**Background**

A robot builder supplies integrators who set up arc welding cells for frames, brackets and pipework. They ask for a six-axis welding robot arm that arrives on its own pedestal, with wire feeder and torch fitted. It works beside positioners, often several arms to a cell. About 2,000 a year are planned. It is a mid-priced product: cost matters, but a stopped cell costs the user more.

**Goals**

- Carry 3 kg at the tool flange and reach 1,434 mm from the vertical axis to the wrist centre.
- Bear tool moments of 8 N m on the fourth and fifth axes and 2.5 N m on the sixth.
- Turn at 180 degrees/s on the three main axes and 360 degrees/s on the wrist axes.
- Swing 150 degrees to each side, and turn the torch 180 degrees each way for pipe joints.
- Repeat a position within ±0.1 mm.
- Weld at 350 A and 60 percent duty, with shielding gas at 0.2 bar.
- Keep its position data through power cuts and routine service.
- Let a torch cable be changed without opening the arm's casings.

**Constraints**

- Mounting face 600 mm above the floor, to suit the positioners; foot within 550 mm square; complete mass at most 260 kg.
- The arm must also fit existing stands: four M16 screws on a 260 mm square.
- The torch mount is given: 84 mm pilot, four M5 screws on a 74 mm circle, 42 mm through hole.
- Supply: three-phase 200 V, 1,500 W, from a separate cabinet.
- Workshop air up to 40 °C, with spatter and grinding dust.
- ISO 10218-1 applies. The arm must not fall when power fails, and a control fault must not carry a main axis far past its range.

The designer's answer:

**Reach, and what it costs at the shoulder**

Reach fixes the links. I set the shoulder 150 mm ahead of the vertical axis, make the lower arm 614 mm and put the wrist centre 640 mm out and 200 mm up from the elbow. Stretched out, that is 150 + 614 + √(640² + 200²) = 1,434.5 mm.

The worst static load is on J2 in that pose. With estimated masses, 10 kg × 0.3 m + 29 × 0.65 + 8 × 1.0 + 4 × 1.38 + 3 × 1.55 gives 40.0 kg m, or about 390 N m. An 850 W servo gives 5.39 N m; through 119 to 1 that is 640 N m before losses, so the reducer's 500 N m is the limit. I therefore leave out a spring balancer, which would add a pivot and a wearing part for torque I already have.

That margin depends on aluminium. Iron castings beyond the shoulder would turn about 20 kg into 53 kg; at a mean 0.6 m this adds 195 N m and J2 is overloaded. So lower arm, elbow, forearm and wrist are A356, while base and turning head, close to the vertical axis, are grey iron.

J3 needs about 100 N m and has 230. J1 carries no weight moment, but its 720 N m peak must swing about 50 kg m²: 14 rad/s², so full speed takes 0.27 s. Both use the same 450 W motor with a 105 to 1 reducer. At 4,000 rpm J1 and J3 could reach about 230 degrees/s and J2 202; I rate them at 220 and 200. All three reducers are cycloidal, with main bearings of their own, so these joints need no others.

The lower arm could be a fork with a bearing on each side. I hang it on one side instead, with one reducer face per joint. The price is twist: 44 kg about 0.1 m off its middle is 43 N m at rest, and more when J1 accelerates. The arm is therefore a box, with 12 mm side walls, a 12 mm inner wall with pockets 5 mm deep, and a 7 mm outer wall. That wall has open windows at both ends, where the twist is still to be worked out. Eight M10 screws hold it at J2. Hardened washers spread about 48 kN under each head, so the joint slips at 8 × 48 kN × 0.15 × 45 mm = 2.6 kN m, against a peak of 1.25, if the preload lasts. Under the washers the A356 bears 219 MPa, about its yield strength, so the loss must be worked out.

**Getting 350 A to a torch that turns**

A torch cable outside the wrist would wrap round the 98 mm torch mount. One full turn takes π × 98 = 308 mm of slack, which would swing about near the work. The torch mount is open at 42 mm, so I make J6 hollow with the same bore and let the cable twist instead. The feeder rides on the elbow, which leaves about 1 m of cable to the torch; it passes through J4, arches over an open fork and goes down through J6. Six copper ropes lie round one hose for gas and wire liner. At 0.2 bar they can share it, with two O-rings at the neck.

Up the arm, the welding lead is nine strands of 6 mm². Its heating current is 350 × √0.6 = 271 A, or 5 A/mm². I estimate a rise of up to 41 K, so about 81 °C on the hottest day. The leads beside it have XLPE insulation for 125 °C, and the gas hoses are of a 110 °C grade.

At J1 the harness could go through a hollow middle, but the motor would then have to stand aside and drive through another gear. I put the motor on the axis and let the harness roll in the ring between the base's drum and column, on a greased HDPE trough. This is cheaper and bends the harness more tightly.

**A wrist without its motors**

A 100 W servo is 135 mm long with its shaft, and the wrist has to turn in the 113 mm between the fork's tips. J5 and J6 motors therefore lie across the forearm's root, each with a toothed belt in one arm of the fork. J5 then has a strain wave unit, and needs 8 N m for the tool plus about 4 for the wrist itself, against 19. J4 has a 200 W motor, a belt and a large-bore strain wave unit: 34 N m against the same 12.

J6 runs through mitre gears, a 6 to 1 planetary unit and a 20 to 80 mesh. The planetary unit is good for 2 N m, so the flange gets about 7 after losses. The contact tip stands 94 mm off the J6 axis, where the last mesh's 0.12 mm of backlash at 40 mm radius would show as 0.28 mm. I split the wheel: four springs of 27.6 N at 31 mm radius turn one half against the other with 3.4 N m, above the tool's 2.5. The planetary unit's 6 arcminutes still leave 0.04 mm at the tip, and the mitre gears 0.02.

**Castings, plate and the pedestal's weld**

At 2,000 a year, sand casting suits the cored links. They get 2.5 mm of stock on machined faces. J2, J3 and J4 are each located by a dowel and a diamond pin. The two fork covers, thin and with ten screws each, are die cast. Shafts are turned, with ground seats; flat covers and brackets are laser cut.

The turning head has to make room for the J1 motor, which would leave its upright an open channel. A curved 10 mm wall round the motor closes it to a box.

In normal moves the pedestal sees most when J2 accelerates the upright arm at its peak: 1,250 N m, plus 1.4 kN at the shoulder, 1.03 m above the foot weld, makes 2.7 kN m. A 220 mm square tube with 8 mm walls has a nominal 6 MPa from that. The weld at its corners sees far more, because the foot bends between its anchors, so the foot is 25 mm thick. With 20 mm the weld's stress range would be an estimated 65 MPa against 66 allowed. Of that, 12 is the nominal stress, taken both ways; the other 53 comes from the foot's bending and falls about with the square of its thickness: 12 + 53 × (20/25)² = 46 MPa. That is with the arm facing a side; facing a corner, it is √2 times as much, 65 MPa.

**Stopping, building and opening it**

Every axis motor has a power-off brake. J1 meets a steel stop at 171.6 degrees; J2 and J3 meet urethane pads 2 degrees past their ranges. The encoders' battery board has two pack sockets joined by diodes, so a new pack goes in before the old one comes out.

Assembly runs upward: pedestal, base, J1 reducer, harness in the open drum, head, lower arm, elbow, forearm. The wrist is built on the bench and slid into the fork. To change the torch cable, one takes off the neck, frees the power pin, unplugs the switch lead and undoes the torch mount's four screws; the set then draws out through the flange. The wire and the feed rolls are live while welding, so an insulating lid covers them; it snaps onto the wire guide between the rolls.

**Against the brief**

The model that follows has no cover over the feeder's power block, and its foot isn't stiff enough yet. Both changes, given under the weak spots, must be in it before I release it.

- Payload, reach and tool moments: met by calculation, with 500 N m against 390 at J2, 34 and 19 against 12 at J4 and J5, and 7 against 2.5 at J6.
- Speed: met, 200 degrees/s on the slowest main axis against 180, and 410 in the wrist against 360.
- Swing and torch turn: met, ±170 and ±200 degrees against 150 and 180. Cable life there is to be tested.
- Repeatability, gas flow, and the 1,500 W supply with all axes working: to be tested. The motors' ratings add up to 2,150 W, so the mean over a working cycle must be worked out first.
- Welding duty, 40 °C, spatter and dust: to be tested; the welding lead's 81 °C suits the leads and hoses beside it, but the torch cable and the HDPE trough still need an estimate.
- Position data: kept while packs are changed; how long a pack lasts isn't worked out yet.
- Torch cable change: met, no casing is opened.
- Height 600 mm, foot 490 mm square against 550, M16 pattern and torch mount: met.
- Mass: I expect about 242 kg in all, 92 of it in the pedestal, which leaves 18 kg free; to be weighed.
- ISO 10218-1: missed as long as the feeder's power block is bare. Brakes and stops are there, but J2's brake must be shown to hold 390 / 119 = 3.3 N m, and the stops to hold at full speed, where J2's pad takes about 220 J from the stretched arm and more from the motor's rotor; the rest is to be assessed with the cabinet.
- Cost: not costed.

Weak spots, all still open:

- The harness flexes at J1 to J3 as if on radii of 34 to 36 mm, where 40 to 43 is usual. The loops must get wider, or the cables' makers confirm a life at these radii.
- J4 and J6 together can twist the torch cable by 350 degrees, well above usual practice, and it flexes as if on a radius of 28 mm, where 35 is usual. The controller must limit both axes together, and the arch be widened, unless a cable rated for this is found.
- The column's corner weld has an estimated stress range of up to 65 MPa against 66 allowed, too close for an estimate. If it cracks the arm comes down, so the foot must be made stiffer and the weld needs a fatigue test.
- The feeder's brass power block is bare, and live while welding. It must get an insulating cover that opens only with a tool, which adds a step to changing the torch cable. The cover's shape has to be worked out round the power pin, the welding lead's lug and the gas valve, and clear of the harnesses that pass close in front of the block.

design.py (build123d, millimetres) builds the pieces and their assembly, and ends with product, the parts list, where each made piece names the folder of its shop programs. Its other words: bodies: what moves as one, the first standing still; joins: how the copies of a body hold; joints: a tree, each at 0 in the pose drawn; stops: copies that meet at the end of a range; couples: gears, screws, belts and cables; order: each copy with the way it comes from, and how far; show: about six seconds of the product at work; stands: false if it is held, hung or bolted down; mounted: what a wall, door or bench holds; yearly: how many are made in a year; spec: the ratings, loads, sizes and flows of such a product; drives: what moves each axis; tools: tool points with their payload; harnesses: wires and cables with their ends, holds and runs, cut to length. Part 1 of 5:

FILE: design.py
"""Six-axis arc welding arm, 3 kg and 1434 mm, on its pedestal, with wire feeder and torch.

Castings are drawn in their link's frame: x forward, y to the arm's left, z up,
with the lower arm upright, the forearm level and the tool flange looking down.
"""
import math
from collections import namedtuple
from functools import cache

from build123d import *


X, Y, Z = Vector(1, 0, 0), Vector(0, 1, 0), Vector(0, 0, 1)

# Outlines are lists of corners (u, v) or (u, v, radius); turned profiles are outlines in (r, z).
Bolts = namedtuple("Bolts", "link points out size length grip sunk washer", defaults=[0, None])  # points: the mouths of the tapped holes; washer: its table of sizes
Holes = namedtuple("Holes", "points out d depth kind chamfer", defaults=["drill", 0])  # kind: drill, flat, ream, tap or fine; chamfer: at the mouth
Seat = namedtuple("Seat", "at out face steps core", defaults=[0])  # faced diameter, steps (d, depth, is a fit), cast hole
Flat = namedtuple("Flat", "at out length width")  # a milled face
Rim = namedtuple("Rim", "at out width height radius", defaults=[0, 0])  # the broken edge of a milled face: round, or oblong with a height and a corner radius
Key = namedtuple("Key", "shaft w length sunk")  # a parallel key, and the depth of its seat in the shaft
Servo = namedtuple("Servo", "square corners flange pcd screw pilot pilot_h shaft shaft_l stator brake_d brake encoder_d encoder")
Cycloid = namedtuple("Cycloid", "flange_d flange body spigot nose out_d face pcd screw out_pcd out_screw ratio dowel", defaults=[0])


def facing(at, out):
    """The plane at a point whose normal is out."""
    across = Y if abs(out.X) > 0.5 else X
    return Plane(Vector(at), x_dir=across - out * across.dot(out), z_dir=out)


def polar(radius, angle):
    return radius * math.cos(math.radians(angle)), radius * math.sin(math.radians(angle))


def ring(at, out, pcd, count, start=0, step=None):
    """The points of a bolt circle."""
    return [facing(at, out).from_local_coords(polar(pcd / 2, start + k * (step or 360 / count))) for k in range(count)]


def grid(at, out, du, dv):
    """The corners of a rectangle of holes, or a pair if one side is 0."""
    return [facing(at, out).from_local_coords((u, v)) for u in sorted({-du / 2, du / 2}) for v in sorted({-dv / 2, dv / 2})]


def pitch_radius(teeth):
    return teeth * BELT_PITCH / (2 * math.pi)


def belt_centres(small, large, teeth):
    """The distance of two pulleys under a belt of so many teeth."""
    free, step = (teeth - (small + large) / 2) * BELT_PITCH, pitch_radius(large) - pitch_radius(small)
    return (free + math.sqrt(free ** 2 - 8 * step ** 2)) / 4


# ---- Axes and pose
PEDESTAL_H = 600
SHOULDER_X, SHOULDER_Z, LOWER_L, ELBOW_Z, FORE_L, WRIST_X, WRIST_L = 150, 450, 614, 200, 640, 30, 200
POSE = {"J1": -28, "J2": -8, "J3": -42, "J4": -16, "J5": 34, "J6": 0}  # J3 against the lower arm; J3 and J5 count upward
FRAME = {"floor": Pos(0, 0, 0), "base": Pos(0, 0, PEDESTAL_H) * Rot(0, 0, 180)}
FRAME["head"] = FRAME["base"] * Rot(0, 0, POSE["J1"])
FRAME["lower arm"] = FRAME["head"] * Pos(SHOULDER_X, 0, SHOULDER_Z) * Rot(0, POSE["J2"], 0)
FRAME["elbow"] = FRAME["lower arm"] * Pos(0, 0, LOWER_L) * Rot(0, -POSE["J3"], 0)
FRAME["forearm"] = FRAME["elbow"] * Pos(0, 0, ELBOW_Z) * Rot(POSE["J4"], 0, 0)
FRAME["wrist"] = FRAME["forearm"] * Pos(FORE_L, 0, 0) * Rot(0, -POSE["J5"], 0)
FRAME["flange"] = FRAME["wrist"] * Pos(WRIST_X, 0, -WRIST_L) * Rot(0, 0, POSE["J6"])

# ---- Standards
SHEET_T, SPOT_FACE = 2, 2
FIT = 0.01  # a pilot is so much a side under its H7 bore; a bearing ring pressed into steel has this interference
WARM_FIT = {72: 0.04, 78: 0.025, 125: 0.06}  # interference of an outer ring in aluminium: it lasts through 40 K of warming, and 25 K at J6, far from any motor
SPIGOT_PLAY = 0.12  # of a turned spigot in a milled bore
END_GAP = 0.5  # where a reducer locates a shaft, the second bearing's outer ring stays so far off its shoulder
CORD_D, CORD_GROOVE = 2, (2.7, 1.5)  # O-rings are squeezed by a quarter
STOCK, LEAD_IN, REAM_STEP = 2.5, 0.5, 0.5  # machining stock on castings; chamfer at the mouth of a seat; what a reamer leaves in a blind hole
EDGE_BREAK = 0.5  # on cut edges that a hand meets
PITCH = {3: 0.5, 4: 0.7, 5: 0.8, 6: 1, 8: 1.25, 10: 1.5, 16: 2}
CLEARANCE = {3: 3.4, 4: 4.5, 5: 5.5, 6: 6.6, 8: 9, 10: 11, 16: 18}
COUNTERBORE = {3: 6.5, 4: 7.5, 5: 10, 6: 11, 8: 15, 10: 18, 16: 32}
CAP_HEAD = {3: (5.5, 2.5), 4: (7, 3), 5: (8.5, 4), 6: (10, 5), 8: (13, 6), 10: (16, 8), 16: (24, 14)}  # ISO 4762: head, key
WASHER = {8: (8.4, 16, 1.6), 10: (10.5, 20, 2), 16: (17, 30, 3)}  # ISO 7089, 300 HV: bore, outside, thickness
EARTH_WASHER = {5: (5.3, 10, 0.6), 8: (8.4, 15, 0.8)}  # DIN 6798 A, serrated, pressed flat
MAIN_KEY, J4_KEY, LONG_KEY, SHORT_KEY = Key(19, 6, 25, 3.5), Key(14, 5, 14, 3), Key(8, 2, 12, 1.2), Key(8, 2, 8, 1.2)  # DIN 6885 A, tight (P9) in shaft and hub
KEY_ROOM, CROSS_PIN = 0.3, (2.5, 14)  # over a key's back; ISO 8752
DOWEL_L = 16  # of the dowels at J2, J3 and J4, half of it in each piece
# Beside a round dowel or a pilot, a diamond pin only clocks the joint. Its head: play in the hole, then width of the lands and across the ridges as shares of the diameter
DIAMOND_PLAY, DIAMOND_LAND, DIAMOND_RIDGES = 0.03, 0.2, 0.6
DIAMOND_PRESS = 0.03  # the r6 shank of the base's pin, which stands upright in a through hole
END_WASHER, END_SCREW, END_DRAW = (3.2, 11, 1.5), (3, 8), 0.2  # a shaft ends so far inside its hub, so that the end screw clamps hub and inner ring
TOOLING_D = 8  # holes by which castings are screwed to the mill's table
BELT_PITCH, BELT_W, BELT_BACK, BELT_LAND, BELT_TOOTH = 4.5, 6, 0.7, 0.4, 1.4  # S4.5M
GROOVE_W, GROOVE_DEPTH = 3, 1.9

# ---- Bought drives
SERVO_450 = Servo(130, 165, 12, 145, 8, 110, 5, 19, 40, 92, 112, 44, 84, 34)
SERVO_850 = SERVO_450._replace(stator=127)
SERVO_200 = Servo(60, 80, 8, 70, 4, 50, 3, 14, 38, 58, 58, 30, 52, 24)
SERVO_100 = Servo(40, 54, 8, 46, 4, 30, 2.5, 8, 25, 58, 38, 30, 38, 22)
CYCLOID_42 = Cycloid(159, 22, 135, 20, 40, 118, 45, 147, 6, 90, 10, 105)
CYCLOID_50 = CYCLOID_42._replace(flange_d=165, body=140, pcd=152, ratio=119, dowel=8)
CYCLOID_25 = Cycloid(133, 20, 113, 20, 37, 94, 42, 123, 5, 68, 8, 105, 5)
CYCLOID_BORE, CASE_SCREWS, CARRIER_SCREWS = 30, 16, 8
CARRIER_RING, CASE_RING_AT = 45, -6  # both O-rings lie between the grease and the screws
CASE_START = 180 / CASE_SCREWS
MOTOR_GAP, CARRIER_WALL, PILOT_DEPTH = 35, 15, 3  # J1: motor face to carrier face, the wall between, the carrier's recess
INPUT_HUB_D, INPUT_FROM, INPUT_HUB_TO, INPUT_TO = 28, 7, 50, 76  # the input gear, from the motor's face
MOTOR_SEAL, BONDED_SEAL = (INPUT_HUB_D, 40, 7), (6.7, 11, 1)
GEAR_GRIP = INPUT_TO - SERVO_450.shaft_l + BONDED_SEAL[2]
SERVO_KEYS = {19: (MAIN_KEY, 24), 14: (J4_KEY, 30), 8: (LONG_KEY, 15)}  # by the shaft: the key, and its middle from the flange
WAVE_RATIO, PLANET_RATIO = 50, 6
MOTOR_STEPS, MOTOR_TO_SEAT = [(SERVO_450.pilot, 6, True), (MOTOR_SEAL[1], 15, True), (32, 24, False)], 43  # J2 and J3

# ---- Pedestal
FOOT_W, ANCHOR_PITCH, COLUMN_W, COLUMN_WALL, COLUMN_R, TOP_W, TOP_T = 490, 430, 220, 8, 10, 300, 25
FOOT_T = 25  # a stiff foot spares the weld at the column's corners
FOOT_HOLES = Holes([Vector(*polar(ANCHOR_PITCH / 2, a), FOOT_T) + Vector(*polar(v, a + 90)) for a in (0, 90, 180, 270) for v in ((-80, 0, 80) if a % 180 == 0 else (0,))], Z, 14, FOOT_T)
TOP_SKIM, VENT_D, PLATE_CHAMFER = 1, 40, 1
FOOT_OUTLINE, TOP_OUTLINE = (0, 0, FOOT_W, FOOT_W, 5), (0, 0, TOP_W, TOP_W, 12)  # middle, sides, corner radius
COLUMN_H = PEDESTAL_H + TOP_SKIM - FOOT_T - TOP_T
TOP_TOOLING = Holes(grid((0, 0, TOP_SKIM), Z, 160, 50), Z, TOOLING_D, TOP_T)

# ---- Base
BASE_W, BASE_T, BASE_PITCH, BASE_PAD, BASE_RELIEF = 300, 20, 260, 105, 5
DRUM_R, DRUM_H, DRUM_WALL, BASE_FLOOR, J1_COLUMN_R, J1_SEAT = 148, 172, 8, 14, 84, 75
BULGE_X, BULGE_W, BULGE_H, BOX_X, BOX_W, BOX_H = -190, 204, 136, -258, 212, 120
STOP_BLOCK = [(-176, -10, 3), (-144, -10), (-144, 10), (-176, 10, 3)]
STOP_FOOT = [(-178, -26, 6), (-141, -26), (-141, 26), (-178, 26, 6)]  # its buttress, below the stopper's way
STOP_BLOCK_H, STOP_FOOT_H = 169, 151
PLATE_T, PLATE_Z = 5, 62  # the connector plate
PLATE_AT = Vector(BOX_X, 0, PLATE_Z)
SOCKET_Y, WELD_SOCKET, GAS_INLET, BATTERY_AT, EARTH_AT = (66, 16), (-62, 33), (-24, 33), (-50, 76), (-11, 76)  # y of the two supply sockets, then (y, z) of the others
SOCKET_FLANGE, SOCKET_HOLES, SOCKET_CUT, HOOD = (43, 93), (32, 83), (35, 60), (43, 73)  # heavy-duty housing, size 10B
BATTERY_CUT, BATTERY_COVER, CELL_D, CELL_L, CELL_Z = (56, 48), (76, 56), 15, 28, 9.2
BOARD_W, BOARD_H, BOARD_T, BOARD_PITCH, BOARD_GAP = 52, 26, 1.6, 44, 8
BOARD_AT, CELL_AT = (Vector(BOX_X - PLATE_T - SHEET_T + BOARD_GAP, *BATTERY_AT) + Z * z for z in (9, -14))
BASE_PADS = [Flat(p, -Z, BASE_PAD + 4, BASE_PAD + 4) for p in grid((0, 0, 0), Z, BASE_W - BASE_PAD, BASE_W - BASE_PAD)]
BASE_SEAT = Seat((0, 0, J1_SEAT), Z, 2 * J1_COLUMN_R + 6, [(CYCLOID_42.body, CYCLOID_42.spigot + 1, True)])
BASE_DOWELS, BASE_DOWEL_L = Holes(grid((95, 0, BASE_T), Z, 0, 270), Z, 12, BASE_T, "ream"), 32
EARTH_BOND_AT, EARTH_SEAT_D = Vector(-95, -135, 0), 18
EARTH_BOSS_AT = Vector(*polar(112, 212), BASE_FLOOR + 6)  # inside the drum
DRAIN_WAY, DRAIN_Z, DRAIN_RIB = Vector(*polar(1, 245)), 53, 18  # the J1 grease leaves through a rib
BASE_PORT = Holes([DRAIN_WAY * DRUM_R + Z * DRAIN_Z], DRAIN_WAY, 10, 88, "fine")
BASE_TOOLING = Holes(ring((0, 0, BASE_FLOOR), Z, 236, 4, 0), Z, TOOLING_D, BASE_FLOOR)
# The harness rolls on a greased plastic trough: its floor and wall, the outer radius at both ends, the sector left open for the connector box and the rib
TROUGH_T, TROUGH_IN, TROUGH_R, TROUGH_TOP, TROUGH_GAP, TROUGH_GAP_H = 2, 91, (137.5, 139), 169, (138, 256), 112
TROUGH_LEAN = 4  # of the opening's sides, where the halves of the mould shut on each other

# ---- Turning head
J1_FACE = J1_SEAT + CYCLOID_42.face
J1_MOTOR_AT = Vector(0, 0, J1_FACE + MOTOR_GAP)
HUB_D, HUB_FLANGE_D, HUB_FLANGE_T, HUB_WELL_D, HUB_SEAL = 184, 214, 13, 168, 27  # the J1 hub, a cup for the motor
FILL_WAY, FILL_R, FILL_Z = Vector(*polar(1, 104)), 76, J1_FACE + 4  # grease goes in beside the motor, and by a cross hole to below the lip seal
HUB_PORTS = [Holes([J1_MOTOR_AT + FILL_WAY * FILL_R], Z, 10, J1_MOTOR_AT.Z - FILL_Z, "fine"), Holes([FILL_WAY * (HUB_D / 2) + Z * FILL_Z], FILL_WAY, 10, 28, "fine")]
HUB_PASSAGE = Holes([FILL_WAY * 64 + Z * FILL_Z], FILL_WAY, 5, 49)
RIM_R, HEAD_Z, HEAD_FLOOR, TUB_TOP, HEAD_WALL = 155, 175, 189, 253, 8
TUB_REAR = [(-85, 140, 14), (-150, 120, 14), (-215, 70, 14), (-215, -45, 14), (-160, -108, 14), (-70, -146, 24), (58, -146, 30), (104, -58, 16), (146, -57, 18)]
TUB = [*TUB_REAR, (146, 30, 40), (112, 92, 60), (56, 118, 40), (-66, 118, 3), (-66, 140, 3)]  # on the left its wall stands back from the rim
LEDGE, LEDGE_Z = [(142, 52), (148, 52), (138, 112, 60), (76, 144, 4), (60, 144), (60, 120), (112, 100)], (218, 256)
MOTOR_GUARD = [(136, 308), (136, 318), (86, 348, 3), (80, 348, 2), (80, 340, 2)]  # a wall that leans over the J1 motor: its section in (y, z), and its plan
GUARD_PLAN = [(-22, 70), (70, 70), (70, 140), (-50, 140)]
TUB_SCREWS = [(-206, -42), (-154, -100), (-98, -124), (-206, 65), (-160, 100), (-112, 40)]
TUB_COVER = [(-215, -45, 14), (-160, -108, 14), (-88, -138, 4), (-88, -92, 6), (-102, -70, 6), (-102, 60, 3), (-143, 60, 3), (-143, 122, 3), (-150, 120), (-215, 70, 14)]
SIDE_PAD_Y, SIDE_PAD_Z, SIDE_PAD, SIDE_WINDOW, SIDE_HOLES = 152, 270, (146, 98), 62, (106, 46)
FRONT_WINDOW = [(2, 208, 6), (48, 208, 6), (48, 240, 6), (2, 240, 6)]
TOWER, TOWER_TOP, TOWER_PLUG = [(-140, 63, 5), (-84, 63, 5), (-84, 120, 5), (-140, 120, 5)], 306, Vector(-112, 63, 280)
J2_FACE, RING_R, RING_Y, SKIRT_D = -66, 92, (-61, 30), 170
J2_SEAT_Y = J2_FACE + CYCLOID_42.face
J2_MOTOR_AT = Vector(SHOULDER_X, J2_SEAT_Y + MOTOR_TO_SEAT, SHOULDER_Z)
# The upright under the shoulder: z, rear x, front x, right y, left y, radius at front left
UPRIGHT = [(182, 40, 146, -54, 120, 95), (225, 40, 148, -54, 126, 96), (268, 43, 162, -54, 134, 96), (311, 50, 188, -54, 134, 96), (354, 59, 214, -54, 130, 86), (397, 66, 232, -54, 124, 71), (440, 70, 240, -54, 118, 60)]
UPRIGHT_SWEEP = [(27, 470), (27, 385, 80), (88, 321, 70), (170, 321), (170, 470)]  # (y, z): the hollow curve beside the J2 motor
# A curved wall round the J1 motor closes the upright to a box. It stands over the hub's screws and runs out in a ramp at each end
WELL_WALL, WELL_FILLET = [(93, HEAD_FLOOR - 1), (110, HEAD_FLOOR - 1), (103, 206, 20), (103, 356), (93, 356)], 3
WELL_OUTLINE, WELL_X = [(-120, HEAD_Z), (120, HEAD_Z), (120, 310), (18, 310), (18, 360), (-120, 360)], 28  # (y, z), and where the wall ends
WELL_RAMP, WELL_RAMP_ANGLE = [(24, 360), (24, 300), (-26, 200, 30), (-70, 200), (-70, 360)], -45  # what is cut from the right end, seen along a radius
TUB_BREAK = [(52, 2), (160, 2), (160, 130), (52, 130)]  # here the upright is the tub's only wall
MOTOR_BAY = [(-10, 319), (168, 319, 40), (224, 395, 80), (233, 450), (-10, 450)]
HUMP, HUMP_Y = [(-62, 200), (96, 200), (114, 276, 8), (70, 320, 8), (36, 320, 30), (-62, 232)], (-150, -90)
HEAD_OUTLET, HEAD_OUTLET_WAY = Vector(92, -120, 298), Vector(1, 0, 1).normalized()
CABLE_SLOT_R, CABLE_SLOT_W, CABLE_SLOT_ARC, GLAND_HOLE = 127, 36, (160, 45), 43
HUMP_COVER, HUMP_WINDOW = [(-55, 207, 4), (90, 207, 4), (106, 274, 6), (67, 313, 6), (39, 313, 20), (-55, 229, 4)], [(-20, 226, 4), (72, 226, 8), (84, 268, 8), (54, 292, 10)]
HUMP_SCREWS = [(-44, 217), (80, 216), (96, 272), (54, 304), (4, 268)]
RIM_HOLES = Holes(ring((0, 0, HEAD_Z), Z, 288, 3, -30, -10), -Z, 6, HEAD_FLOOR - HEAD_Z + 2, "tap")  # for the dogs of an optional J1 limit switch
# The stopper is a tee on two screws far apart. Its tongue yields before they or the base's block give way, and it is changed after a crash.
DOG_X, DOG_W, DOG_T, DOG_Z, DOG_BAR, DOG_PITCH = 158, 26, 12, (154, 177, 207), 72, 44
DOG_SCREW_Z, J1_STOP = (DOG_Z[1] + DOG_Z[2]) / 2, 171.6
HEAD_SEATS = [Seat((0, 0, HEAD_Z), -Z, HUB_FLANGE_D + 6, [(HUB_D, HEAD_FLOOR - HEAD_Z + 1, True)], HUB_D - 2 * STOCK),
              Seat(J2_MOTOR_AT, Y, 168, MOTOR_STEPS, 26),
              Seat((SHOULDER_X, J2_SEAT_Y, SHOULDER_Z), -Y, SKIRT_D - 2, [(CYCLOID_50.body, CYCLOID_50.spigot + 1, True)], 26)]
PORT_BOSS = (22, 4)  # on top of the shoulder ring, for the grease outlet
HEAD_PORT = Holes([J2_MOTOR_AT - Y * 23 + Z * (RING_R + PORT_BOSS[1])], Z, 10, RING_R + PORT_BOSS[1] - 54, "fine")
LIFTING_HOLES = Holes(grid((0, SIDE_PAD_Y, SIDE_PAD_Z), Y, *SIDE_HOLES), Y, 8, 12, "tap")

# ---- Lower arm
ARM_HUB_R, ARM_HUB_Y, ARM_TOP_R, ARM_TOP_Y, ARM_INNER_Y, ARM_OUTER_Y, ARM_WALL = 90, -96, 66, -88, -67, -135, 7
J3_FACE = -65
SHANK = [(0, 86, -94), (51, 72, -116), (102, 60, -131), (153, 58, -135), (205, 58, -135), (256, 58, -135), (307, 58, -135),
         (358, 58, -135), (409, 58, -135), (460, 58, -135), (512, 58, -128), (563, 60, -111), (614, 63, -86)]  # z, half width, outer y
SHANK_ROUND = 0.3  # the radius of its outer corners, as a share of the depth
TUNNEL_Y, TUNNEL_SIDE, TUNNEL_ROUND = -79, 12, 0.4  # thick side walls and full corners carry the twist past the open windows
ARM_WINDOWS = [[(-70, -10), (70, -10), (48, 70, 60), (32, 156, 24), (-32, 156, 24), (-48, 70, 60)], [(-31, 454, 24), (31, 454, 24), (44, 540, 60), (52, 630), (-52, 630), (-44, 540, 60)]]
ARM_POCKETS = [(0, 212, 84, 26), (0, 362, 84, 36), (-38, 288, 18, 56), (38, 288, 18, 56), (-38, 452, 18, 70), (38, 452, 18, 70)]  # x, z, width, height
ARM_BLOCKS, ARM_GROOVE = [(0, 218, 44, 22), (0, 364, 44, 22)], (0, 334, 68, 8)  # a block stands in each wide pocket, and a groove sets off a cross rib
ARM_BLOCK_Y = ARM_INNER_Y - 0.5  # the face of the blocks
ARM_CORE_HOLES, ARM_CORE_D = (290, 413), 24
HOLDER_Z, HOLDER_PITCH, HOLDER_T, CONDUIT_Y = (176, 394), 50, 12, -105
GRIP_D, HOLDER_BORE = 25, 36  # slit bushes squeeze the 26 mm sleeve; with them out, its plugs pass the holders
HOLDER_Y = ARM_OUTER_Y + ARM_WALL + 1
LUGS, LUG_W, LUG_R, LUG_Y = [(129, 58), (505, 48)], 34, 3, -26  # z and height of the stop lugs
PAD_Z, PAD_Y, PAD, PAD_BACK = (116, 508), -38, (20, 32, 14), 2  # a pad on each side of each lug, with 8 mm of stroke above its screws
J2_STOP, J3_STOP, STOP_FACE, STOP_RIB = (157, -92), (-87, 147), LUG_W / 2 + PAD[2], 12  # the pads meet head and elbow 2 degrees past the front and the rear end, on faces
# The rear J2 pad lands on a steel block, screwed on after the J1 motor, whose well it overhangs: bar, middle and height of its seat, pitches of its screws
BLOCK_W, BLOCK_AT, BLOCK_PAD_H, BLOCK_PITCH = 40, Vector(60, -34, 370), 52, (20, 32)
BLOCK_CUT = (70, 16)  # the side of an end mill faces that seat: its way and its diameter
BLOCK_CUT_AT = BLOCK_AT + (-BLOCK_CUT[1] / 2, BLOCK_W / 2 + 1, 7)
# The rear J3 pad lands on a horn of the elbow, which reaches over the solid barrel and whose foot runs out round the skirt: outline from the pad's face and the J3 axis, and width
J3_HORN, J3_HORN_Y = [(0, -123, 3), (0, -79, 12), (52, -87, 70), (90, -45, 4), (-42, -45, 4), (-30, -104, 14), (-12, -123, 6)], (-54, 0)
J3_HORN_BEVEL = [(1, 99), (1, 140), (-22, 140), (-22, 119)]  # (y, z): room for the J4 motor's plug
J3_RIDGE, J3_RIDGE_Y = [(-4, 40), (56, 40), (67, 98), (-4, 98)], (-47, -4)  # it stiffens the skirt from horn to neck, and carries a saddle
ARM_TAPS = Holes(grid((0, ARM_INNER_Y, ARM_CORE_HOLES[0] - 1), Y, 80, 82), Y, 4, 7, "tap")  # for the user's cable clamps
ARM_EARS, ARM_EAR = (95, 160), (16, 8)  # two small ears on the rim of the top hub: angles, width and height
# Lower arm and forearm are too long to have their pilots bored on the mill. Two pins locate each joint, in holes reamed in a jig
RECESS_PLAY = 0.5
ARM_SEATS = [Seat((0, J2_FACE + PILOT_DEPTH, 0), Y, 2 * ARM_HUB_R + 4, [(CYCLOID_50.out_d + RECESS_PLAY, PILOT_DEPTH, False)]),
             Seat((0, J3_FACE + PILOT_DEPTH, LOWER_L), Y, 2 * ARM_TOP_R + 4, [(CYCLOID_25.out_d + RECESS_PLAY, PILOT_DEPTH, False)])]
ARM_RIMS = [*(Rim(seat.at, Y, 2 * r) for seat, r in zip(ARM_SEATS, (ARM_HUB_R, ARM_TOP_R))), *(Rim((0, LUG_Y, z), Y, LUG_W, height, LUG_R) for z, height in LUGS)]
LUG_FLATS = [Flat(Vector(0, LUG_Y, z), Y, LUG_W + 8, height + 8) for z, height in LUGS]  # for the zero marks
ARM_PORTS = [Holes([Vector(0, ARM_TOP_Y, z)], -Y, 10, 24, "fine") for z in (0, LOWER_L)]  # grease inlets

# ---- Elbow
J3_SEAT_Y, J3_BARREL_R, J3_SKIRT_Y = J3_FACE + CYCLOID_25.face, 77, -58
J3_MOTOR_AT = Y * (J3_SEAT_Y + MOTOR_TO_SEAT)
J4_BARREL_R, J4_REAR, J4_SEAT_X, J4_FACE, J4_FRONT, J4_NOSE = 88, 100, 126, 150, 158, 176
J4_BODY_D, J4_FLANGE_D, J4_FLANGE_T, J4_BORE, J4_INPUT_D, J4_INPUT_X = 126, 148, 8, 55, 76, 90  # strain wave unit
J4_BEARING, J4_SEAL, J4_SPIGOT_D, J4_PCD, J4_PILOT_D = (100, 125, 13), (100, 120, 8), 152, 82, 68
J4_BELT, J4_BELT_X = (34, 56, 91), 79  # teeth of both pulleys and of the belt
LOBE_R, LOBE_X, LOBE_END, J4_PLATE_T = 50, 49, 142, 5
LOBE_AT = Vector(LOBE_X, *polar(belt_centres(*J4_BELT), -43)) + Z * ELBOW_Z
J4_MOTOR_AT = LOBE_AT - X * J4_PLATE_T
NECK, NECK_Y = [(10, -60), (116, -10, 40), (150, 34, 40), (150, 170), (108, 170), (108, 106, 6), (64, 100, 16), (46, 30)], (-48, 8)
CHIN_BAY, CHIN_Y = [(-20, -90), (91, -90), (91, 42, 30), (74, 68, 20), (74, 130), (-20, 130)], 62
NECK_POCKETS = [([(81, -14, 5), (108, 2, 30), (141, 40, 30), (141, 96, 8), (70, 91, 8), (63, 59, 4), (81, 26, 60)], NECK_Y[1] - 8),
                ([(99, -2, 4), (108, 3, 12), (140, 40, 30), (140, 93, 8), (99, 91, 8)], CHIN_Y - 9)]  # outline and floor
EAR, EAR_Y = [(-60, -22), (-168, 52, 14), (-168, 110, 12), (-76, 110, 10), (-40, 50)], (-5, 20)
EAR_POCKET, EAR_RIM = [(-88, 10, 6), (-70, 56, 10), (-82, 100, 5), (-158, 100, 5), (-158, 58, 8)], 3  # a rim runs round its right face
CABLE_BOX, CABLE_BOX_Y = [(88, 132, 6), (132, 88, 6), (156, 88, 10), (156, 256, 10), (88, 256, 6)], (-195, -50)
BOX_WALL, BOX_OPENING, BOX_OPENING_AT = 7, (78, 96), Vector(88, -140, 195)
ELBOW_INLET, ELBOW_INLET_WAY = Vector(110, -156, 110), Vector(-1, 0, -1).normalized()
TOP_LUG = [(120, 280), (138, 280), (138, 307, 4), (120, 307, 4)]
BELT_COVER, BELT_COVER_X, BELT_COVER_WALL = [(-84, 136, 30), (-40, 116, 30), (92, 116, 30), (92, 303, 86), (-84, 303, 86)], 62, 4
# The cover's bosses stand on a collar of the casing. A sponge strip closes the gap under its rim and round the lobe: gap, free thickness
BELT_SEAT_X, BELT_COLLAR_T, BELT_LIP, STRIP_GAP, STRIP_T = 87, 14, 2, 2.5, 4
BELT_COVER_FEET = Flat(Vector(BELT_SEAT_X, 4, 210), X, 200, 200)
ELBOW_SEATS = [Seat(J3_MOTOR_AT, Y, 172, MOTOR_STEPS, 26),
               Seat((0, J3_SEAT_Y, 0), -Y, 138, [(CYCLOID_25.body, CYCLOID_25.spigot + 1, True)], 26),
               Seat((J4_FRONT, 0, ELBOW_Z), X, 2 * J4_BARREL_R + 4, [(J4_SPIGOT_D, J4_FRONT - J4_SEAT_X, True), (J4_BODY_D, J4_FRONT - J4_REAR + 1, True)], J4_BODY_D - 2 * STOCK)]
J3_PAD, J4_RIM = Rim(J3_MOTOR_AT, Y, SERVO_450.square + 2, SERVO_450.square + 2, 21), Rim((J4_FRONT, 0, ELBOW_Z), X, 2 * J4_BARREL_R)
LOBE_SEAT = Seat(LOBE_AT, -X, 2 * LOBE_R + 2, [], 60)
EAR_AT = Vector(-117, EAR_Y[1], 76)
EAR_FLAT = Flat(EAR_AT + Vector(0, 0, -4), Y, 112, 86)
OUTLET_WAY = -X.rotate(Axis.Y, -30)
J4_PORT_WAY, J4_PORT_X = Vector(0, *polar(1, 130)), (112, 143)  # J4's grease goes in behind the reducer's flange and out ahead of it, by two holes in the reducer that lie between its screws
ELBOW_PORTS = [Holes([Y * -3 + OUTLET_WAY * J3_BARREL_R], OUTLET_WAY, 10, J3_BARREL_R - 45, "fine"),
               *(Holes([Vector(x, 0, ELBOW_Z) + J4_PORT_WAY * J4_BARREL_R], J4_PORT_WAY, 10, J4_BARREL_R + 1 - d / 2, "fine") for x, d in zip(J4_PORT_X, (J4_BODY_D, J4_SPIGOT_D)))]  # J3's outlet, then J4's
TUBE_D, TUBE_BORE, TUBE_X, TUBE_COLLAR, TUBE_DRAFT = 49, 42, (52, 226), (62, 2.7), 0.01
TUBE_PLAY = 0.3  # the moulded collar ends so far inside its recess, so that the forearm seats on the J4 shaft
TUBE_ROOT, TUBE_ROOM, GATE_FLAT = 1, 52, 1  # the radius at the collar's roots, the bores that clear it, and the flat on the collar that sinks the gate's scar

# ---- Forearm
COLLAR_R, COLLAR_X = 65, (178, 228)
J4_SHAFT_END, COLLAR_PAD = COLLAR_X[0], (98, 2)  # the collar stands on the shaft with a raised face
J4_DOWELS = Holes(ring(X * J4_SHAFT_END, X, J4_PCD, 2, 18, 144), X, 6, DOWEL_L / 2, "flat")  # ground in the hardened shaft, reamed in the collar
FORK_IN, FORK_TIP_IN, FORK_WEB, FORK_FLOOR, FORK_SEAM, FORK_OUT, FORK_RIM, TIP_R, COVER_WALL = 50, 56, 57, 64, 74, 94, 11, 55, 3.5
FORK = [(187, -95, 42), (345, -95, 300), (420, -81, 300), (FORE_L + TIP_R, -49, 53), (FORE_L + TIP_R, 66, 53), (355, 3, 300), (187, 1, 42)]
FORK_SCREWS = [(286, -4), (385, 3), (484, 21), (590, 40), (689, 0), (594, -55), (490, -67), (392, -80), (290, -89), (193, -47)]
CHEEK = [(184, -40), (440, -40), (440, 17), (400, 27, 200), (184, 45)]
FORK_BOSS = [(566, 36), (588, 40), (586, 54, 3), (568, 51, 3)]  # on the top edge of each arm of the fork
MOTOR_BOX = [(192, -92, 38), (388, -86, 16), (388, -24, 16), (192, -24)]
J5_BELT, J6_BELT, WRIST_MOTOR_Z, BELT_Y = (20, 32, 158), (20, 40, 207), -54, 84
PULLEY_Y, PULLEY_L, PULLEY_HUB, MOTOR_PULLEY_HUB = 76, 12, 9, 12  # a driven pulley's start, length and length of hub; a motor pulley's start, from the belt's middle
J5_MOTOR_AT = Vector(FORE_L - math.sqrt(belt_centres(*J5_BELT) ** 2 - WRIST_MOTOR_Z ** 2), -FORK_FLOOR, WRIST_MOTOR_Z)
J6_MOTOR_AT = Vector(FORE_L - math.sqrt(belt_centres(*J6_BELT) ** 2 - WRIST_MOTOR_Z ** 2), FORK_FLOOR, WRIST_MOTOR_Z)
WRIST_PLATE, WRIST_PLATE_HOLES, MOTOR_WINDOW = (80, 44, 4), (66, 14), (54, 46)
WIRE_HOLE_AT, WIRE_HOLE, WIRE_LID = Vector(295, 0, MOTOR_BOX[-1][1]), (46, 64), (70, 74)
TRUNNION_BEARING, SMALL_BEARING, OFFSET_BEARING, SHAFT_D, SHOULDER_D = (55, 72, 9), (8, 22, 7), (8, 24, 8), 8, 11
# The trunnion's bore alone sets the J5 axis. The reducer finds its place on a face that is cut through that bore, and is screwed tight last.
# The retainer holds both input bearings and is piloted in the reducer, with air round it in the fork.
TIP_BOSS_Y, J5_PCD, J5_FACE_D, RETAINER_D, RETAINER_FLANGE = 68, 38, 48, 28, (48, 3)
J5_BEARING_Y, WAVE_HUB_Y = (55, PULLEY_Y - SMALL_BEARING[2]), 39
SHAFT_SEAL = (12, 19, 3)  # between the bearings of both input shafts: it keeps the grease from the belts
J5_FACE = Holes([Vector(FORE_L, STOCK - FORK_TIP_IN, 0)], Y, J5_FACE_D + 2, STOCK, "flat")
FORE_SEATS = [Seat((J4_SHAFT_END, 0, 0), -X, COLLAR_PAD[0] + 2, []),
              Seat((FORE_L, TIP_BOSS_Y, 0), Y, 84, [(TRUNNION_BEARING[1] - WARM_FIT[72], TRUNNION_BEARING[2] + END_GAP, True), (67, 13, False)], 60),
              Seat((FORE_L, -FORK_FLOOR, 0), -Y, 60, [(RETAINER_D + 1, 12, False)])]
FORE_TOOLING = Holes([Vector(x, FORK_FLOOR, z) for x, z in ((295, -42), (295, -68), (586, 14), (586, -14))], Y, CLEARANCE[5], 20)
FORE_FLATS = [Flat(J6_MOTOR_AT, Y, 83, 45), Flat(J5_MOTOR_AT, -Y, 83, 45)]

# ---- Wrist
CHEEK_IN, CHEEK_OUT, CHEEK_R = 23, 55, (46, 38)
STRUTS = [[(-42, 0), (-42, -128, 30), (-12, -156), (24, -156), (20, -60, 40), (36, 0)], [(-34, 0), (-34, -128, 30), (-12, -156), (22, -156), (20, -60, 40), (30, 0)]]
BARREL_R, BARREL_TOP, BARREL_END, GUARD_Z, GUARD_R = 52, -116, -158, (-72, -60), (29, 37)
J5_SEAT_Y, J5_BODY_D, J5_FLANGE_D, J5_FLANGE_T, J5_SPIGOT, J5_OUT_D = -36, 60, 78, 6, 7, 50  # strain wave unit, bedded in sealing compound
TRUNNION_PILOT, TRUNNION_END = 30, 72
GEAR_MODULE, PINION_TEETH, WHEEL_TEETH, MITRE_TEETH, BACKLASH = 1, 20, 80, 20, 0.06
OFFSET_Y = math.sqrt((GEAR_MODULE * (PINION_TEETH + WHEEL_TEETH) / 2) ** 2 - WRIST_X ** 2)
MITRE_BACK, MITRE_PIN_AT, MITRE_BACKLASH, SPACER_L, PLANET_L, PINION_Z, PINION_HUB, PINION_SEAT, WHEEL_Z = 18, 14, 0.03, 49.5, 48, (-154, -133), 7, -149, (-154, -146)
SHIM_T, CIRCLIP_T = 0.5, 2.5  # shims are picked to leave the outer rings no play
PLANET_TOP = -MITRE_BACK - 2 * OFFSET_BEARING[2] - SPACER_L - SHIM_T
PLANET_PITCH, PLANET_EAR, PLANET_BOSS = 31, (11, 4), (51, 32, 15)  # the gear unit's flange has two ears
PLANET_SEAT, PLANET_SLOT = Vector(0, OFFSET_Y, PLANET_TOP - PLANET_L + PLANET_EAR[1]), PLANET_EAR[0] + 1
# J6 has a split wheel: springs turn the loose half against the other flank of the pinion with 3.4 N m, more than the wrist's rated moment
SPLIT_Z, SPLIT_CLIP, SPLIT_GROOVE = (WHEEL_Z[1], -141), (47, 58, 2), 2.15  # circlip DIN 471, shaft 50
SPRINGS, SPRING_R, SPRING_D, SPRING_WIRE, SPRING_COILS, SPRING_FREE, SPRING_L = 4, 31, 5, 0.8, 8, 16, 12
SPRING_POCKET, POCKET_END = (SPRING_D + 0.4, SPRING_L + 0.4, SPRING_D / 2 + 0.1), (8.4, 3)  # across, along, deep; the slot that squares each end
J6_BEARING, J6_SEAL, J6_TOP_SEAL, J6_BORE, GEAR_ROOM_D = (60, 78, 10), (65, 78, 6), (50, 62, 7), 42, 85
J6_HOUSING_Z, J6_BEARING_TOP, J6_SEAL_Z, J6_TOP_SEAL_Z, J6_SHAFT_Z = (-192, BARREL_END - SHEET_T), -160, -191, -130, (-192, -130)
FLANGE_D, FLANGE_PCD, CLAMP_GAP = 84, 74, 0.3  # flange and torch clamp stay so far off, so that they clamp the inner rings and the collar
WRIST_SEATS = [Seat((WRIST_X, 0, BARREL_END), -Z, 150, [(GEAR_ROOM_D, 20, True), (J6_TOP_SEAL[1], J6_TOP_SEAL_Z - BARREL_END, True), (53, BARREL_TOP - BARREL_END + 1, False)], 47),
               Seat((0, J5_SEAT_Y, 0), -Y, 81, [(J5_BODY_D, J5_SPIGOT + 1, True)]),
               Seat((0, CHEEK_OUT, 0), Y, 80, [(TRUNNION_PILOT, 28, True)])]
# A steel shim lies on the flat floor that the drill leaves, and lifts the upper outer ring clear of the reamer's step. It is picked to set the mitres' mesh: bore, outside, thickness
MITRE_SHIM = (22, 23.4, 1)
OFFSET_BORES = [Holes([Vector(0, OFFSET_Y, BARREL_END)], -Z, d, end - BARREL_END, kind) for d, end, kind in ((MITRE_SHIM[0], -6, "flat"), (OFFSET_BEARING[1], MITRE_SHIM[2] - MITRE_BACK - REAM_STEP, "ream"))]
# Each of the wrist's three grease rooms has an inlet and an outlet. That of the J6 wheel is filled through a boss on the barrel
J6_FILL_WAY, J6_FILL_AT, J6_FILL_BOSS = Z.rotate(Axis.Y, 15), Vector(WRIST_X + 44, 0, BARREL_TOP + 2), 14
J5_PORT_Y = J5_SEAT_Y + J5_SPIGOT - 0.5
WRIST_PORTS = [*(Holes([Y * OFFSET_Y + out * CHEEK_R[1]], out, 6, CHEEK_R[1] + 1 - TRUNNION_PILOT / 2, "fine") for out in (-X, X)),
               *(Holes([Y * J5_PORT_Y + out * CHEEK_R[0]], out, 6, CHEEK_R[0] + 4 - J5_BODY_D / 2, "fine") for out in (Z.rotate(Axis.Y, a) for a in (-67.5, 67.5))),
               Holes([J6_FILL_AT], J6_FILL_WAY, 6, 26, "fine"), Holes([Vector(WRIST_X - BARREL_R, 0, -148)], -X, 6, 12, "tap")]

# ---- Feeder and torch
BRACKET_T, BRACKET_R, BRACKET_Z, BRACKET_X, BRACKET_Y, TAIL_L, TAIL_ANGLE = 5, 5, 125, (-205, -42), -56, 46, 33
BRACKET_LEG = [(-180, BRACKET_Z - BRACKET_R), (-180, 100, 8), (-158, 45, 8), (-78, 45, 6), (-66, BRACKET_Z - BRACKET_R)]
ROLL_X, ROLL_D, FEED_MOTOR_AT, FEED_MOTOR_Z, FEED_MOTOR_D, POWER_BLOCK_X = (-60, -115), 36, (-49, -40), 240, 68, (-20, 22)
SENSOR_D, SENSOR_L, INSULATOR_D, INSULATOR_END, CLAMP_D, CLAMP_END = 98, 58, 74, -94, 64, -120
FLUTE_D = 12  # four flutes in the insulator pass the sensor's screws
NECK_D, NECK_STRAIGHT, NECK_R, NECK_ANGLE, NECK_TAIL, NOZZLE_D, NOZZLE_L = 20, 92, 80, 45, 34, 25, 66
POWER_PIN_D, POWER_PIN_L = 24, 10  # the made-up cable goes in from the torch's end, pin first, with the collision lead beside it
WELD_LUG, LUG_BARREL, WELD_TAB = (22, 4, 40), 16, (16, 10, 38)  # palm width, thickness and reach; the barrel, as crimped; the socket's tab
WELD_ENDS = {"weld in": ("base", Vector(BOX_X - PLATE_T + 27, *WELD_SOCKET) + Z * (WELD_TAB[1] / 2), Z, X), "weld out": ("elbow", Vector(1, 0, ELBOW_Z - 22), -Z, -Y)}  # link, the lug's seat, out of it, the lead's way
# The live torch body lies in laminate all along: in the insulator, and in the flanged ring that lines the clamp and stands out of it.
BODY_D, BODY_TOP, COLLAR_D, COLLAR_Z, RING_D, RING_END = 30, PILOT_DEPTH - SENSOR_L, 42, (-86, -76), 36, CLAMP_END - 3
# A union nut draws the neck's collar onto the body's end, which carries the current. A pin clocks the neck, and two O-rings seal the gas.
BODY_END, NECK_THREAD, NECK_COLLAR, NECK_SPIGOT, NECK_RINGS, NECK_PIN, NUT_D, NUT_Z = -134, (27, 1.5, 10), (24, 4), (14, 21), (9, 16), (3, 4, 9.5), 34, (-146, -125)
TORCH_DOWELS = {"flange": (Vector(FLANGE_PCD / 2, 0, 0), 4, 10), "sensor": (Vector(*polar(27, 45), -SENSOR_L), 4, 10), "body": (Vector(18, 0, COLLAR_Z[1]), 3, 8)}  # middle, d, length

# ---- Cable saddles: link, the middle of the foot, the way out of the face, the way to the upright
SADDLE_W, SADDLE_FOOT, SADDLE_H, SADDLE_PITCH, TIE_SLOT, TIE_SLOT_Z = 32, 11, 40, 18, (10, 4), (13, 29)
SADDLES = {"base": ("base", Vector(*polar(124, 152), BASE_FLOOR), Z, Vector(*polar(1, 152))),
           "under head": ("head", Vector(*polar(120, 135), HEAD_Z), -Z, Vector(*polar(1, 135))),
           "in head": ("head", Vector(*polar(124, 230), HEAD_FLOOR), Z, Vector(*polar(1, 230))),
           "elbow": ("elbow", Vector(30, -25, J3_RIDGE[-1][1]), Z, X)}
MOUNT_REACH, MOUNT_H = 11, 4  # tie mounts: from the screw to the bridge, and its height
TIE_MOUNTS = {"tower": ("head", Vector(-108, 90, TOWER_TOP), Z, X), "chin": ("elbow", Vector(118, CHIN_Y, 28), Y, -X), "forearm": ("forearm", Vector(364, 39, MOTOR_BOX[-1][1]), Z, -Y)}

# ---- Screwed joints: ISO 4762, class 12.9, with thread locker; plugs and set screws with thread sealant
BOLTS = {
    "anchors": Bolts("floor", grid((0, 0, 0), Z, ANCHOR_PITCH, ANCHOR_PITCH), Z, 16, FOOT_T + WASHER[16][2], FOOT_T, washer=WASHER),  # drawn down to the floor
    "base": Bolts("base", grid((0, 0, 0), Z, BASE_PITCH, BASE_PITCH), Z, 16, 45, BASE_T - SPOT_FACE, washer=WASHER),
    "J1 case": Bolts("base", ring((0, 0, J1_SEAT), Z, CYCLOID_42.pcd, CASE_SCREWS, CASE_START), Z, 6, 35, CYCLOID_42.flange),
    "J1 carrier": Bolts("head", ring((0, 0, J1_FACE), Z, CYCLOID_42.out_pcd, CARRIER_SCREWS), Z, 10, 30, CARRIER_WALL),
    "J1 hub": Bolts("head", ring((0, 0, HEAD_Z), -Z, 200, 8, 22.5), -Z, 8, 25, HUB_FLANGE_T),
    "J1 motor": Bolts("head", ring(J1_MOTOR_AT, Z, SERVO_450.pcd, 4, 45), Z, 8, 25, SERVO_450.flange),
    "J1 gear": Bolts("head", [J1_MOTOR_AT - Z * SERVO_450.shaft_l], -Z, 6, 50, GEAR_GRIP),
    "stopper": Bolts("head", grid((DOG_X, 0, DOG_SCREW_Z), X, DOG_PITCH, 0), X, 10, 30, DOG_T),
    "stop block": Bolts("head", grid(BLOCK_AT, -X, *BLOCK_PITCH), -X, 10, 55, BLOCK_W),
    "trough": Bolts("base", [Vector(*polar(r, a), BASE_FLOOR) for r, a in ((98, 132), (100, -98), (126, -99))], Z, 4, 8, TROUGH_T),
    "hump cover": Bolts("head", [Vector(x, HUMP_Y[0], z) for x, z in HUMP_SCREWS], -Y, 5, 10, SHEET_T),

    "J2 case": Bolts("head", ring((SHOULDER_X, J2_SEAT_Y, SHOULDER_Z), -Y, CYCLOID_50.pcd, CASE_SCREWS, CASE_START), -Y, 6, 35, CYCLOID_50.flange),
    "J2 carrier": Bolts("lower arm", ring((0, J2_FACE, 0), -Y, CYCLOID_50.out_pcd, CARRIER_SCREWS), -Y, 10, 30, CARRIER_WALL, J2_FACE - ARM_TOP_Y - CARRIER_WALL, WASHER),
    "J2 motor": Bolts("head", ring(J2_MOTOR_AT, Y, SERVO_850.pcd, 4, 45), Y, 8, 25, SERVO_850.flange),
    "J2 gear": Bolts("head", [J2_MOTOR_AT - Y * SERVO_850.shaft_l], -Y, 6, 50, GEAR_GRIP),
    "J3 case": Bolts("elbow", ring((0, J3_SEAT_Y, 0), -Y, CYCLOID_25.pcd, CASE_SCREWS, CASE_START), -Y, 5, 30, CYCLOID_25.flange),
    "J3 carrier": Bolts("lower arm", ring((0, J3_FACE, LOWER_L), -Y, CYCLOID_25.out_pcd, CARRIER_SCREWS), -Y, 8, 30, CARRIER_WALL, 8, WASHER),
    "J3 motor": Bolts("elbow", ring(J3_MOTOR_AT, Y, SERVO_450.pcd, 4, 45), Y, 8, 25, SERVO_450.flange),
    "J3 gear": Bolts("elbow", [J3_MOTOR_AT - Y * SERVO_450.shaft_l], -Y, 6, 50, GEAR_GRIP),
    "J4 case": Bolts("elbow", ring((J4_SEAT_X, 0, ELBOW_Z), X, 138, 12), X, 4, 16, J4_FLANGE_T),
    "J4 shaft": Bolts("forearm", ring((J4_FACE, 0, 0), X, J4_PCD, 6), X, 6, 30, 21, J4_SHAFT_END - J4_FACE - 21),
    "J4 housing": Bolts("elbow", ring((J4_FRONT, 0, ELBOW_Z), X, 164, 8, 22.5), X, 4, 16, 8),
    "J4 pulley": Bolts("elbow", ring((J4_INPUT_X, 0, ELBOW_Z), -X, 65, 6), -X, 3, 20, 15),
    "J4 motor": Bolts("elbow", ring(J4_MOTOR_AT, X, SERVO_200.pcd, 4, 45), -X, 4, 12, SERVO_200.flange),
    "J4 plate": Bolts("elbow", ring(LOBE_AT, X, 82, 3, 0, 90), -X, 4, 12, J4_PLATE_T),
    "belt cover": Bolts("elbow", [Vector(BELT_SEAT_X, *polar(75, a)) + Z * ELBOW_Z for a in (35, 110, 250)], -X, 4, 30, 20, BELT_SEAT_X - BELT_COVER_X - 20),
    "forearm": Bolts("forearm", ring((J4_SHAFT_END, 0, 0), X, J4_PCD, 5, -20, 55), X, 6, 60, COLLAR_X[1] - J4_SHAFT_END),
    "J5 case": Bolts("wrist", ring((0, J5_SEAT_Y, 0), -Y, 70, 8), -Y, 4, 12, J5_FLANGE_T),
    "J5 output": Bolts("forearm", ring((FORE_L, -FORK_TIP_IN, 0), -Y, J5_PCD, 8), -Y, 4, 20, FORK_FLOOR - FORK_TIP_IN + RETAINER_FLANGE[1]),
    "J5 motor": Bolts("forearm", ring(J5_MOTOR_AT, -Y, SERVO_100.pcd, 2, 45), Y, 4, 12, SERVO_100.flange),
    "J5 plate": Bolts("forearm", grid(J5_MOTOR_AT, -Y, *WRIST_PLATE_HOLES), -Y, 4, 10, WRIST_PLATE[2]),
    "J6 motor": Bolts("forearm", ring(J6_MOTOR_AT, Y, SERVO_100.pcd, 2, 45), -Y, 4, 12, SERVO_100.flange),
    "J6 plate": Bolts("forearm", grid(J6_MOTOR_AT, Y, *WRIST_PLATE_HOLES), Y, 4, 10, WRIST_PLATE[2]),
    "trunnion": Bolts("wrist", ring((0, CHEEK_OUT, 0), Y, 43, 4, 45), Y, 4, 20, 12, 5),
    "gear unit": Bolts("wrist", grid(PLANET_SEAT, -Z, PLANET_PITCH, 0), -Z, 3, 10, PLANET_EAR[1]),
    "J6 housing": Bolts("wrist", ring((WRIST_X, 0, BARREL_END), Z, 94, 6, 37), -Z, 4, 35, 27, 7),
    "tool flange": Bolts("flange", ring((0, 0, J6_SHAFT_Z[0] + WRIST_L), Z, 51.5, 6), -Z, 4, 10, 3.8, 4.2),
    "sensor": Bolts("flange", ring((0, 0, 0), Z, FLANGE_PCD, 4, 45), -Z, 5, 16, 10, SENSOR_L - 10),
    "torch": Bolts("flange", ring((0, 0, -SENSOR_L), Z, 54, 4), -Z, 4, 50, 42, -CLAMP_END - SENSOR_L - 42),
    "left cover": Bolts("forearm", [Vector(x, FORK_SEAM, z) for x, z in FORK_SCREWS], Y, 4, 12, 5),
    "right cover": Bolts("forearm", [Vector(x, -FORK_SEAM, z) for x, z in FORK_SCREWS], -Y, 4, 12, 5),
    "wire lid": Bolts("forearm", grid(WIRE_HOLE_AT, Z, 58, 38), Z, 4, 8, SHEET_T),
    "head cover": Bolts("head", [Vector(x, y, TUB_TOP) for x, y in TUB_SCREWS], Z, 5, 10, SHEET_T),
    "box cover": Bolts("elbow", grid(BOX_OPENING_AT, -X, BOX_OPENING[0] + 14, BOX_OPENING[1] - 30), -X, 4, 8, SHEET_T),
    "connector plate": Bolts("base", grid(PLATE_AT, -X, 194, 96) + grid(PLATE_AT, -X, 194, 0) + grid(PLATE_AT - Y * 16, -X, 0, 98), -X, 6, 12, PLATE_T),
    "sockets": Bolts("base", [p for y in SOCKET_Y for p in grid((BOX_X - PLATE_T, y, PLATE_Z), -X, *SOCKET_HOLES)], -X, 4, 8, 4),
    "weld socket": Bolts("base", grid((BOX_X - PLATE_T, *WELD_SOCKET), -X, 36, 0), -X, 4, 8, 4),
    # Protective earth: plate and base each have their own wire and screw, and a third screw bonds the pedestal. Seats and threads are kept bare of paint
    "earth": Bolts("base", [Vector(BOX_X, *EARTH_AT)], X, 5, 6, 1, washer=EARTH_WASHER),
    "base earth": Bolts("base", [EARTH_BOSS_AT], Z, 5, 10, 1, washer=EARTH_WASHER),
    "pedestal earth": Bolts("base", [EARTH_BOND_AT], Z, 8, 35, BASE_T - SPOT_FACE, washer=EARTH_WASHER),
    "battery cover": Bolts("base", grid((BOX_X - PLATE_T, *BATTERY_AT), -X, 66, 34), -X, 4, 8, SHEET_T),
    "board": Bolts("base", grid(BOARD_AT, X, BOARD_PITCH, 0) + grid(CELL_AT, X, BOARD_PITCH, 0), X, 3, 8, BOARD_T),
    "holders": Bolts("lower arm", [p for z in HOLDER_Z for p in grid((0, HOLDER_Y, z), -Y, HOLDER_PITCH, 0)], -Y, 5, 16, ARM_WALL),
    **{f"{side} pads": Bolts("lower arm", [p for z in PAD_Z for p in grid((out.X * LUG_W / 2, PAD_Y, z), out, 0, 18)], out, 4, 10, PAD_BACK, PAD[2] - PAD_BACK) for side, out in (("front", X), ("rear", -X))},
    "head gland": Bolts("head", ring(HEAD_OUTLET, HEAD_OUTLET_WAY, 54, 2, 45), HEAD_OUTLET_WAY, 4, 10, 3),
    "elbow gland": Bolts("elbow", ring(ELBOW_INLET, ELBOW_INLET_WAY, 54, 2, 45), ELBOW_INLET_WAY, 4, 10, 3),
    "bracket": Bolts("elbow", grid(EAR_AT, Y, 46, 36), Y, 8, 20, BRACKET_T),
    "feed rolls": Bolts("elbow", [Vector(x, 8, ELBOW_Z - ROLL_D / 2) for x in ROLL_X], Y, 4, 10, 2),
    "feed motor": Bolts("elbow", ring((*FEED_MOTOR_AT, FEED_MOTOR_Z), Z, 56, 2, -125, 70), -Z, 5, 12, 6),
    "power block": Bolts("elbow", [Vector(POWER_BLOCK_X[0], -13, ELBOW_Z + z) for z in (-17, 13)], X, 4, 50, POWER_BLOCK_X[1] - POWER_BLOCK_X[0]),
    "feeder": Bolts("elbow", grid((-115, -30, BRACKET_Z + BRACKET_T), -Z, 56, 30), -Z, 6, 16, BRACKET_T),
    **{name: Bolts(link, [at], out, 8, 12, WELD_LUG[1]) for name, (link, at, out, _) in WELD_ENDS.items()},
    **{f"saddle {name}": Bolts(link, [at + out.cross(way) * (s * SADDLE_PITCH / 2) for s in (-1, 1)], out, 4, 8, SHEET_T) for name, (link, at, out, way) in SADDLES.items()},
    **{f"mount {name}": Bolts(link, [at], out, 4, 8, SHEET_T) for name, (link, at, out, _) in TIE_MOUNTS.items()},
}


# ---- Features

def outline(corners):
    """A face on XY through corners, rounded where they have a radius."""
    points, runs = [Vector(c[0], c[1]) for c in corners], []
    for k, (corner, p) in enumerate(zip(corners, points)):
        if len(corner) < 3:
            runs.append((p,))
            continue
        back, on = (points[k - 1] - p).normalized(), (points[(k + 1) % len(points)] - p).normalized()
        half = math.acos(back.dot(on)) / 2
        reach = corner[2] / math.tan(half)
        runs.append((p + back * reach, p + (back + on).normalized() * (corner[2] / math.sin(half) - corner[2]), p + on * reach))
    edges = []
    for run, following in zip(runs, runs[1:] + runs[:1]):
        edges += [Edge.make_three_point_arc(*run)] if len(run) == 3 else []
        edges.append(Edge.make_line(run[-1], following[0]))
    face = Face(Wire(edges))
    return face if face.normal_at().Z > 0 else -face


def oblong(u, v, width, height, radius=0):
    """The corners of a rectangle about (u, v)."""
    return [(u + a * width / 2, v + b * height / 2, radius)[:3 if radius else 2] for a, b in ((-1, -1), (1, -1), (1, 1), (-1, 1))]


def inset(corners, by):
    """An anticlockwise outline moved inward."""
    points, moved = [Vector(c[0], c[1]) for c in corners], []
    for k, (corner, p) in enumerate(zip(corners, points)):
        a, b = (p - points[k - 1]).normalized(), (points[(k + 1) % len(points)] - p).normalized()
        q = p + Z.cross(a + b) * (by / (1 + a.dot(b)))
        moved.append((q.X, q.Y, *(max(r - math.copysign(by, by * a.cross(b).Z), 3) for r in corner[2:])))
    return moved


def slab(axis, corners, start, end, edge=0, ends=(0, -1)):
    """An outline in (y, z), (x, z) or (x, y), extruded along X, Y or Z, with the edges of its ends rounded."""
    low, high = sorted((start, end))
    plane = Plane.YZ.offset(low) if axis == X else Plane.XZ.offset(-low) if axis == Y else Plane.XY.offset(low)
    with BuildPart() as part:
        extrude(plane * outline(corners), high - low, dir=axis)
        if edge:
            levels = part.faces().sort_by(Axis((0, 0, 0), axis))
            fillet([e for k in ends for e in levels[k].edges()], edge)
    return part.part


def turned(profile, at=(0, 0, 0), out=Z):
    """A profile in (r, z), revolved about out."""
    with BuildPart() as part:
        revolve(Plane.XZ * outline(profile), Axis.Z)
    return part.part.moved(facing(at, out).location)


def disc(d, start, end, at=(0, 0, 0), out=Z, bore=0, edge=0):
    """A cylinder or ring along out, its outer edges rounded."""
    outer = [(d / 2, z, edge)[:3 if edge else 2] for z in (start, end)]
    return turned([(bore / 2, start), *outer, (bore / 2, end)], at, out)


def lofted(sections, ruled=False):
    """A smooth solid through outlines at rising z."""
    with BuildPart() as part:
        loft([Pos(0, 0, z) * outline(corners) for z, corners in sections], ruled=ruled)
    return part.part


def cut(*solids):
    add(list(solids), mode=Mode.SUBTRACT)


def blend(solids, radius):
    """Adds solids with a fillet where they meet the piece."""
    add(solids)
    fillet(edges(Select.NEW), radius)


def tapped(name, depth=None):
    bolts = BOLTS[name]
    return Holes(bolts.points, bolts.out, bolts.size, depth or bolts.length - bolts.grip + 2 * PITCH[bolts.size], "tap")


def cleared(name):
    """The clearance holes of a screwed joint, and their counterbores."""
    b = BOLTS[name]
    tops = [p + b.out * (b.grip + b.sunk) for p in b.points]
    return [Holes(tops, b.out, b.washer[b.size][1] + 1 if b.washer else COUNTERBORE[b.size], b.sunk, "flat")] * (b.sunk > 0) + [Holes(tops, b.out, CLEARANCE[b.size], b.grip + b.sunk + 0.5)]


def dowelled(name, out):
    """The reamed hole for one of the torch's dowels, in the face that looks along out."""
    at, d, length = TORCH_DOWELS[name]
    return Holes([at], out, d, length / 2 + 0.2, "ream")


def thread_of(holes):
    """Pitch, length of thread and depth of the drilled hole. A fine thread is a plug's, at the mouth of a long hole."""
    return (1, 10, holes.depth) if holes.kind == "fine" else (PITCH[holes.d], holes.depth, holes.depth + 2 * PITCH[holes.d])


def countersunk(holes):
    """Holes whose mouths lie open to the hand."""
    return holes._replace(chamfer=EDGE_BREAK)


def hole_profile(holes):
    r, depth, c = holes.d / 2, holes.depth, holes.chamfer
    mouth = [(0, 1), (r + c, 1), (r + c, 0), (r, -c)] if c else [(0, 1), (r, 1)]
    if holes.kind in ("tap", "fine"):
        pitch, length, depth = thread_of(holes)
        core = r - pitch / 2
        return [*mouth, (r, -length), (core, -length), (core, -depth), (0, -depth - core * math.tan(math.radians(31 if holes.kind == "fine" else 20)))]
    if holes.kind == "ream":
        return [*mouth, (r, -depth), (r - REAM_STEP / 2, -depth), (r - REAM_STEP / 2, -depth - REAM_STEP), (0, -depth - REAM_STEP)]
    return [*mouth, (r, -depth), (0, -depth - r * math.tan(math.radians(20)) * (holes.kind == "drill"))]


def seat_profile(seat):
    profile, top = [(0, STOCK + 1), (seat.face / 2, STOCK + 1), (seat.face / 2, 0)], 0
    for d, depth, _ in seat.steps:
        profile += [(d / 2 + LEAD_IN, 0), (d / 2, -LEAD_IN)] if top == 0 else [(d / 2, -top)]
        profile.append((d / 2, -depth))
        top = depth
    return profile + [(0, -top)]


def cast_steps(seat):
    """The steps (d, depth) of a seat that are cast, with stock on wall and floor."""
    steps = [(d - 2 * STOCK, depth - STOCK) for d, depth, _ in seat.steps if d > max(seat.core + 4 * STOCK, 50)]
    return steps + [(seat.core, max([s[1] for s in seat.steps], default=0) + 2 * STOCK)] * (seat.core > 0)


def core_out(*seats):
    for seat in seats:
        for d, depth in cast_steps(seat):
            cut(disc(d, -depth, STOCK + 1, seat.at, seat.out))


def rim_face(rim, more=0):
    """The face inside a rim; with more, the section of its chamfer so much further out and down."""
    width = rim.width + 2 * more
    face = outline(oblong(0, 0, width, rim.height + 2 * more, rim.radius + more)) if rim.height else Face(Wire.make_circle(width / 2))
    return facing(rim.at, rim.out).offset(-more).location * face


def rim_chips(rim):
    foot = rim_face(rim, EDGE_BREAK).translate(rim.out * -EDGE_BREAK)
    with BuildPart() as chips:
        extrude(foot, 3 * EDGE_BREAK)
        extrude(foot, 3 * EDGE_BREAK, taper=45, mode=Mode.SUBTRACT)
    return chips.part
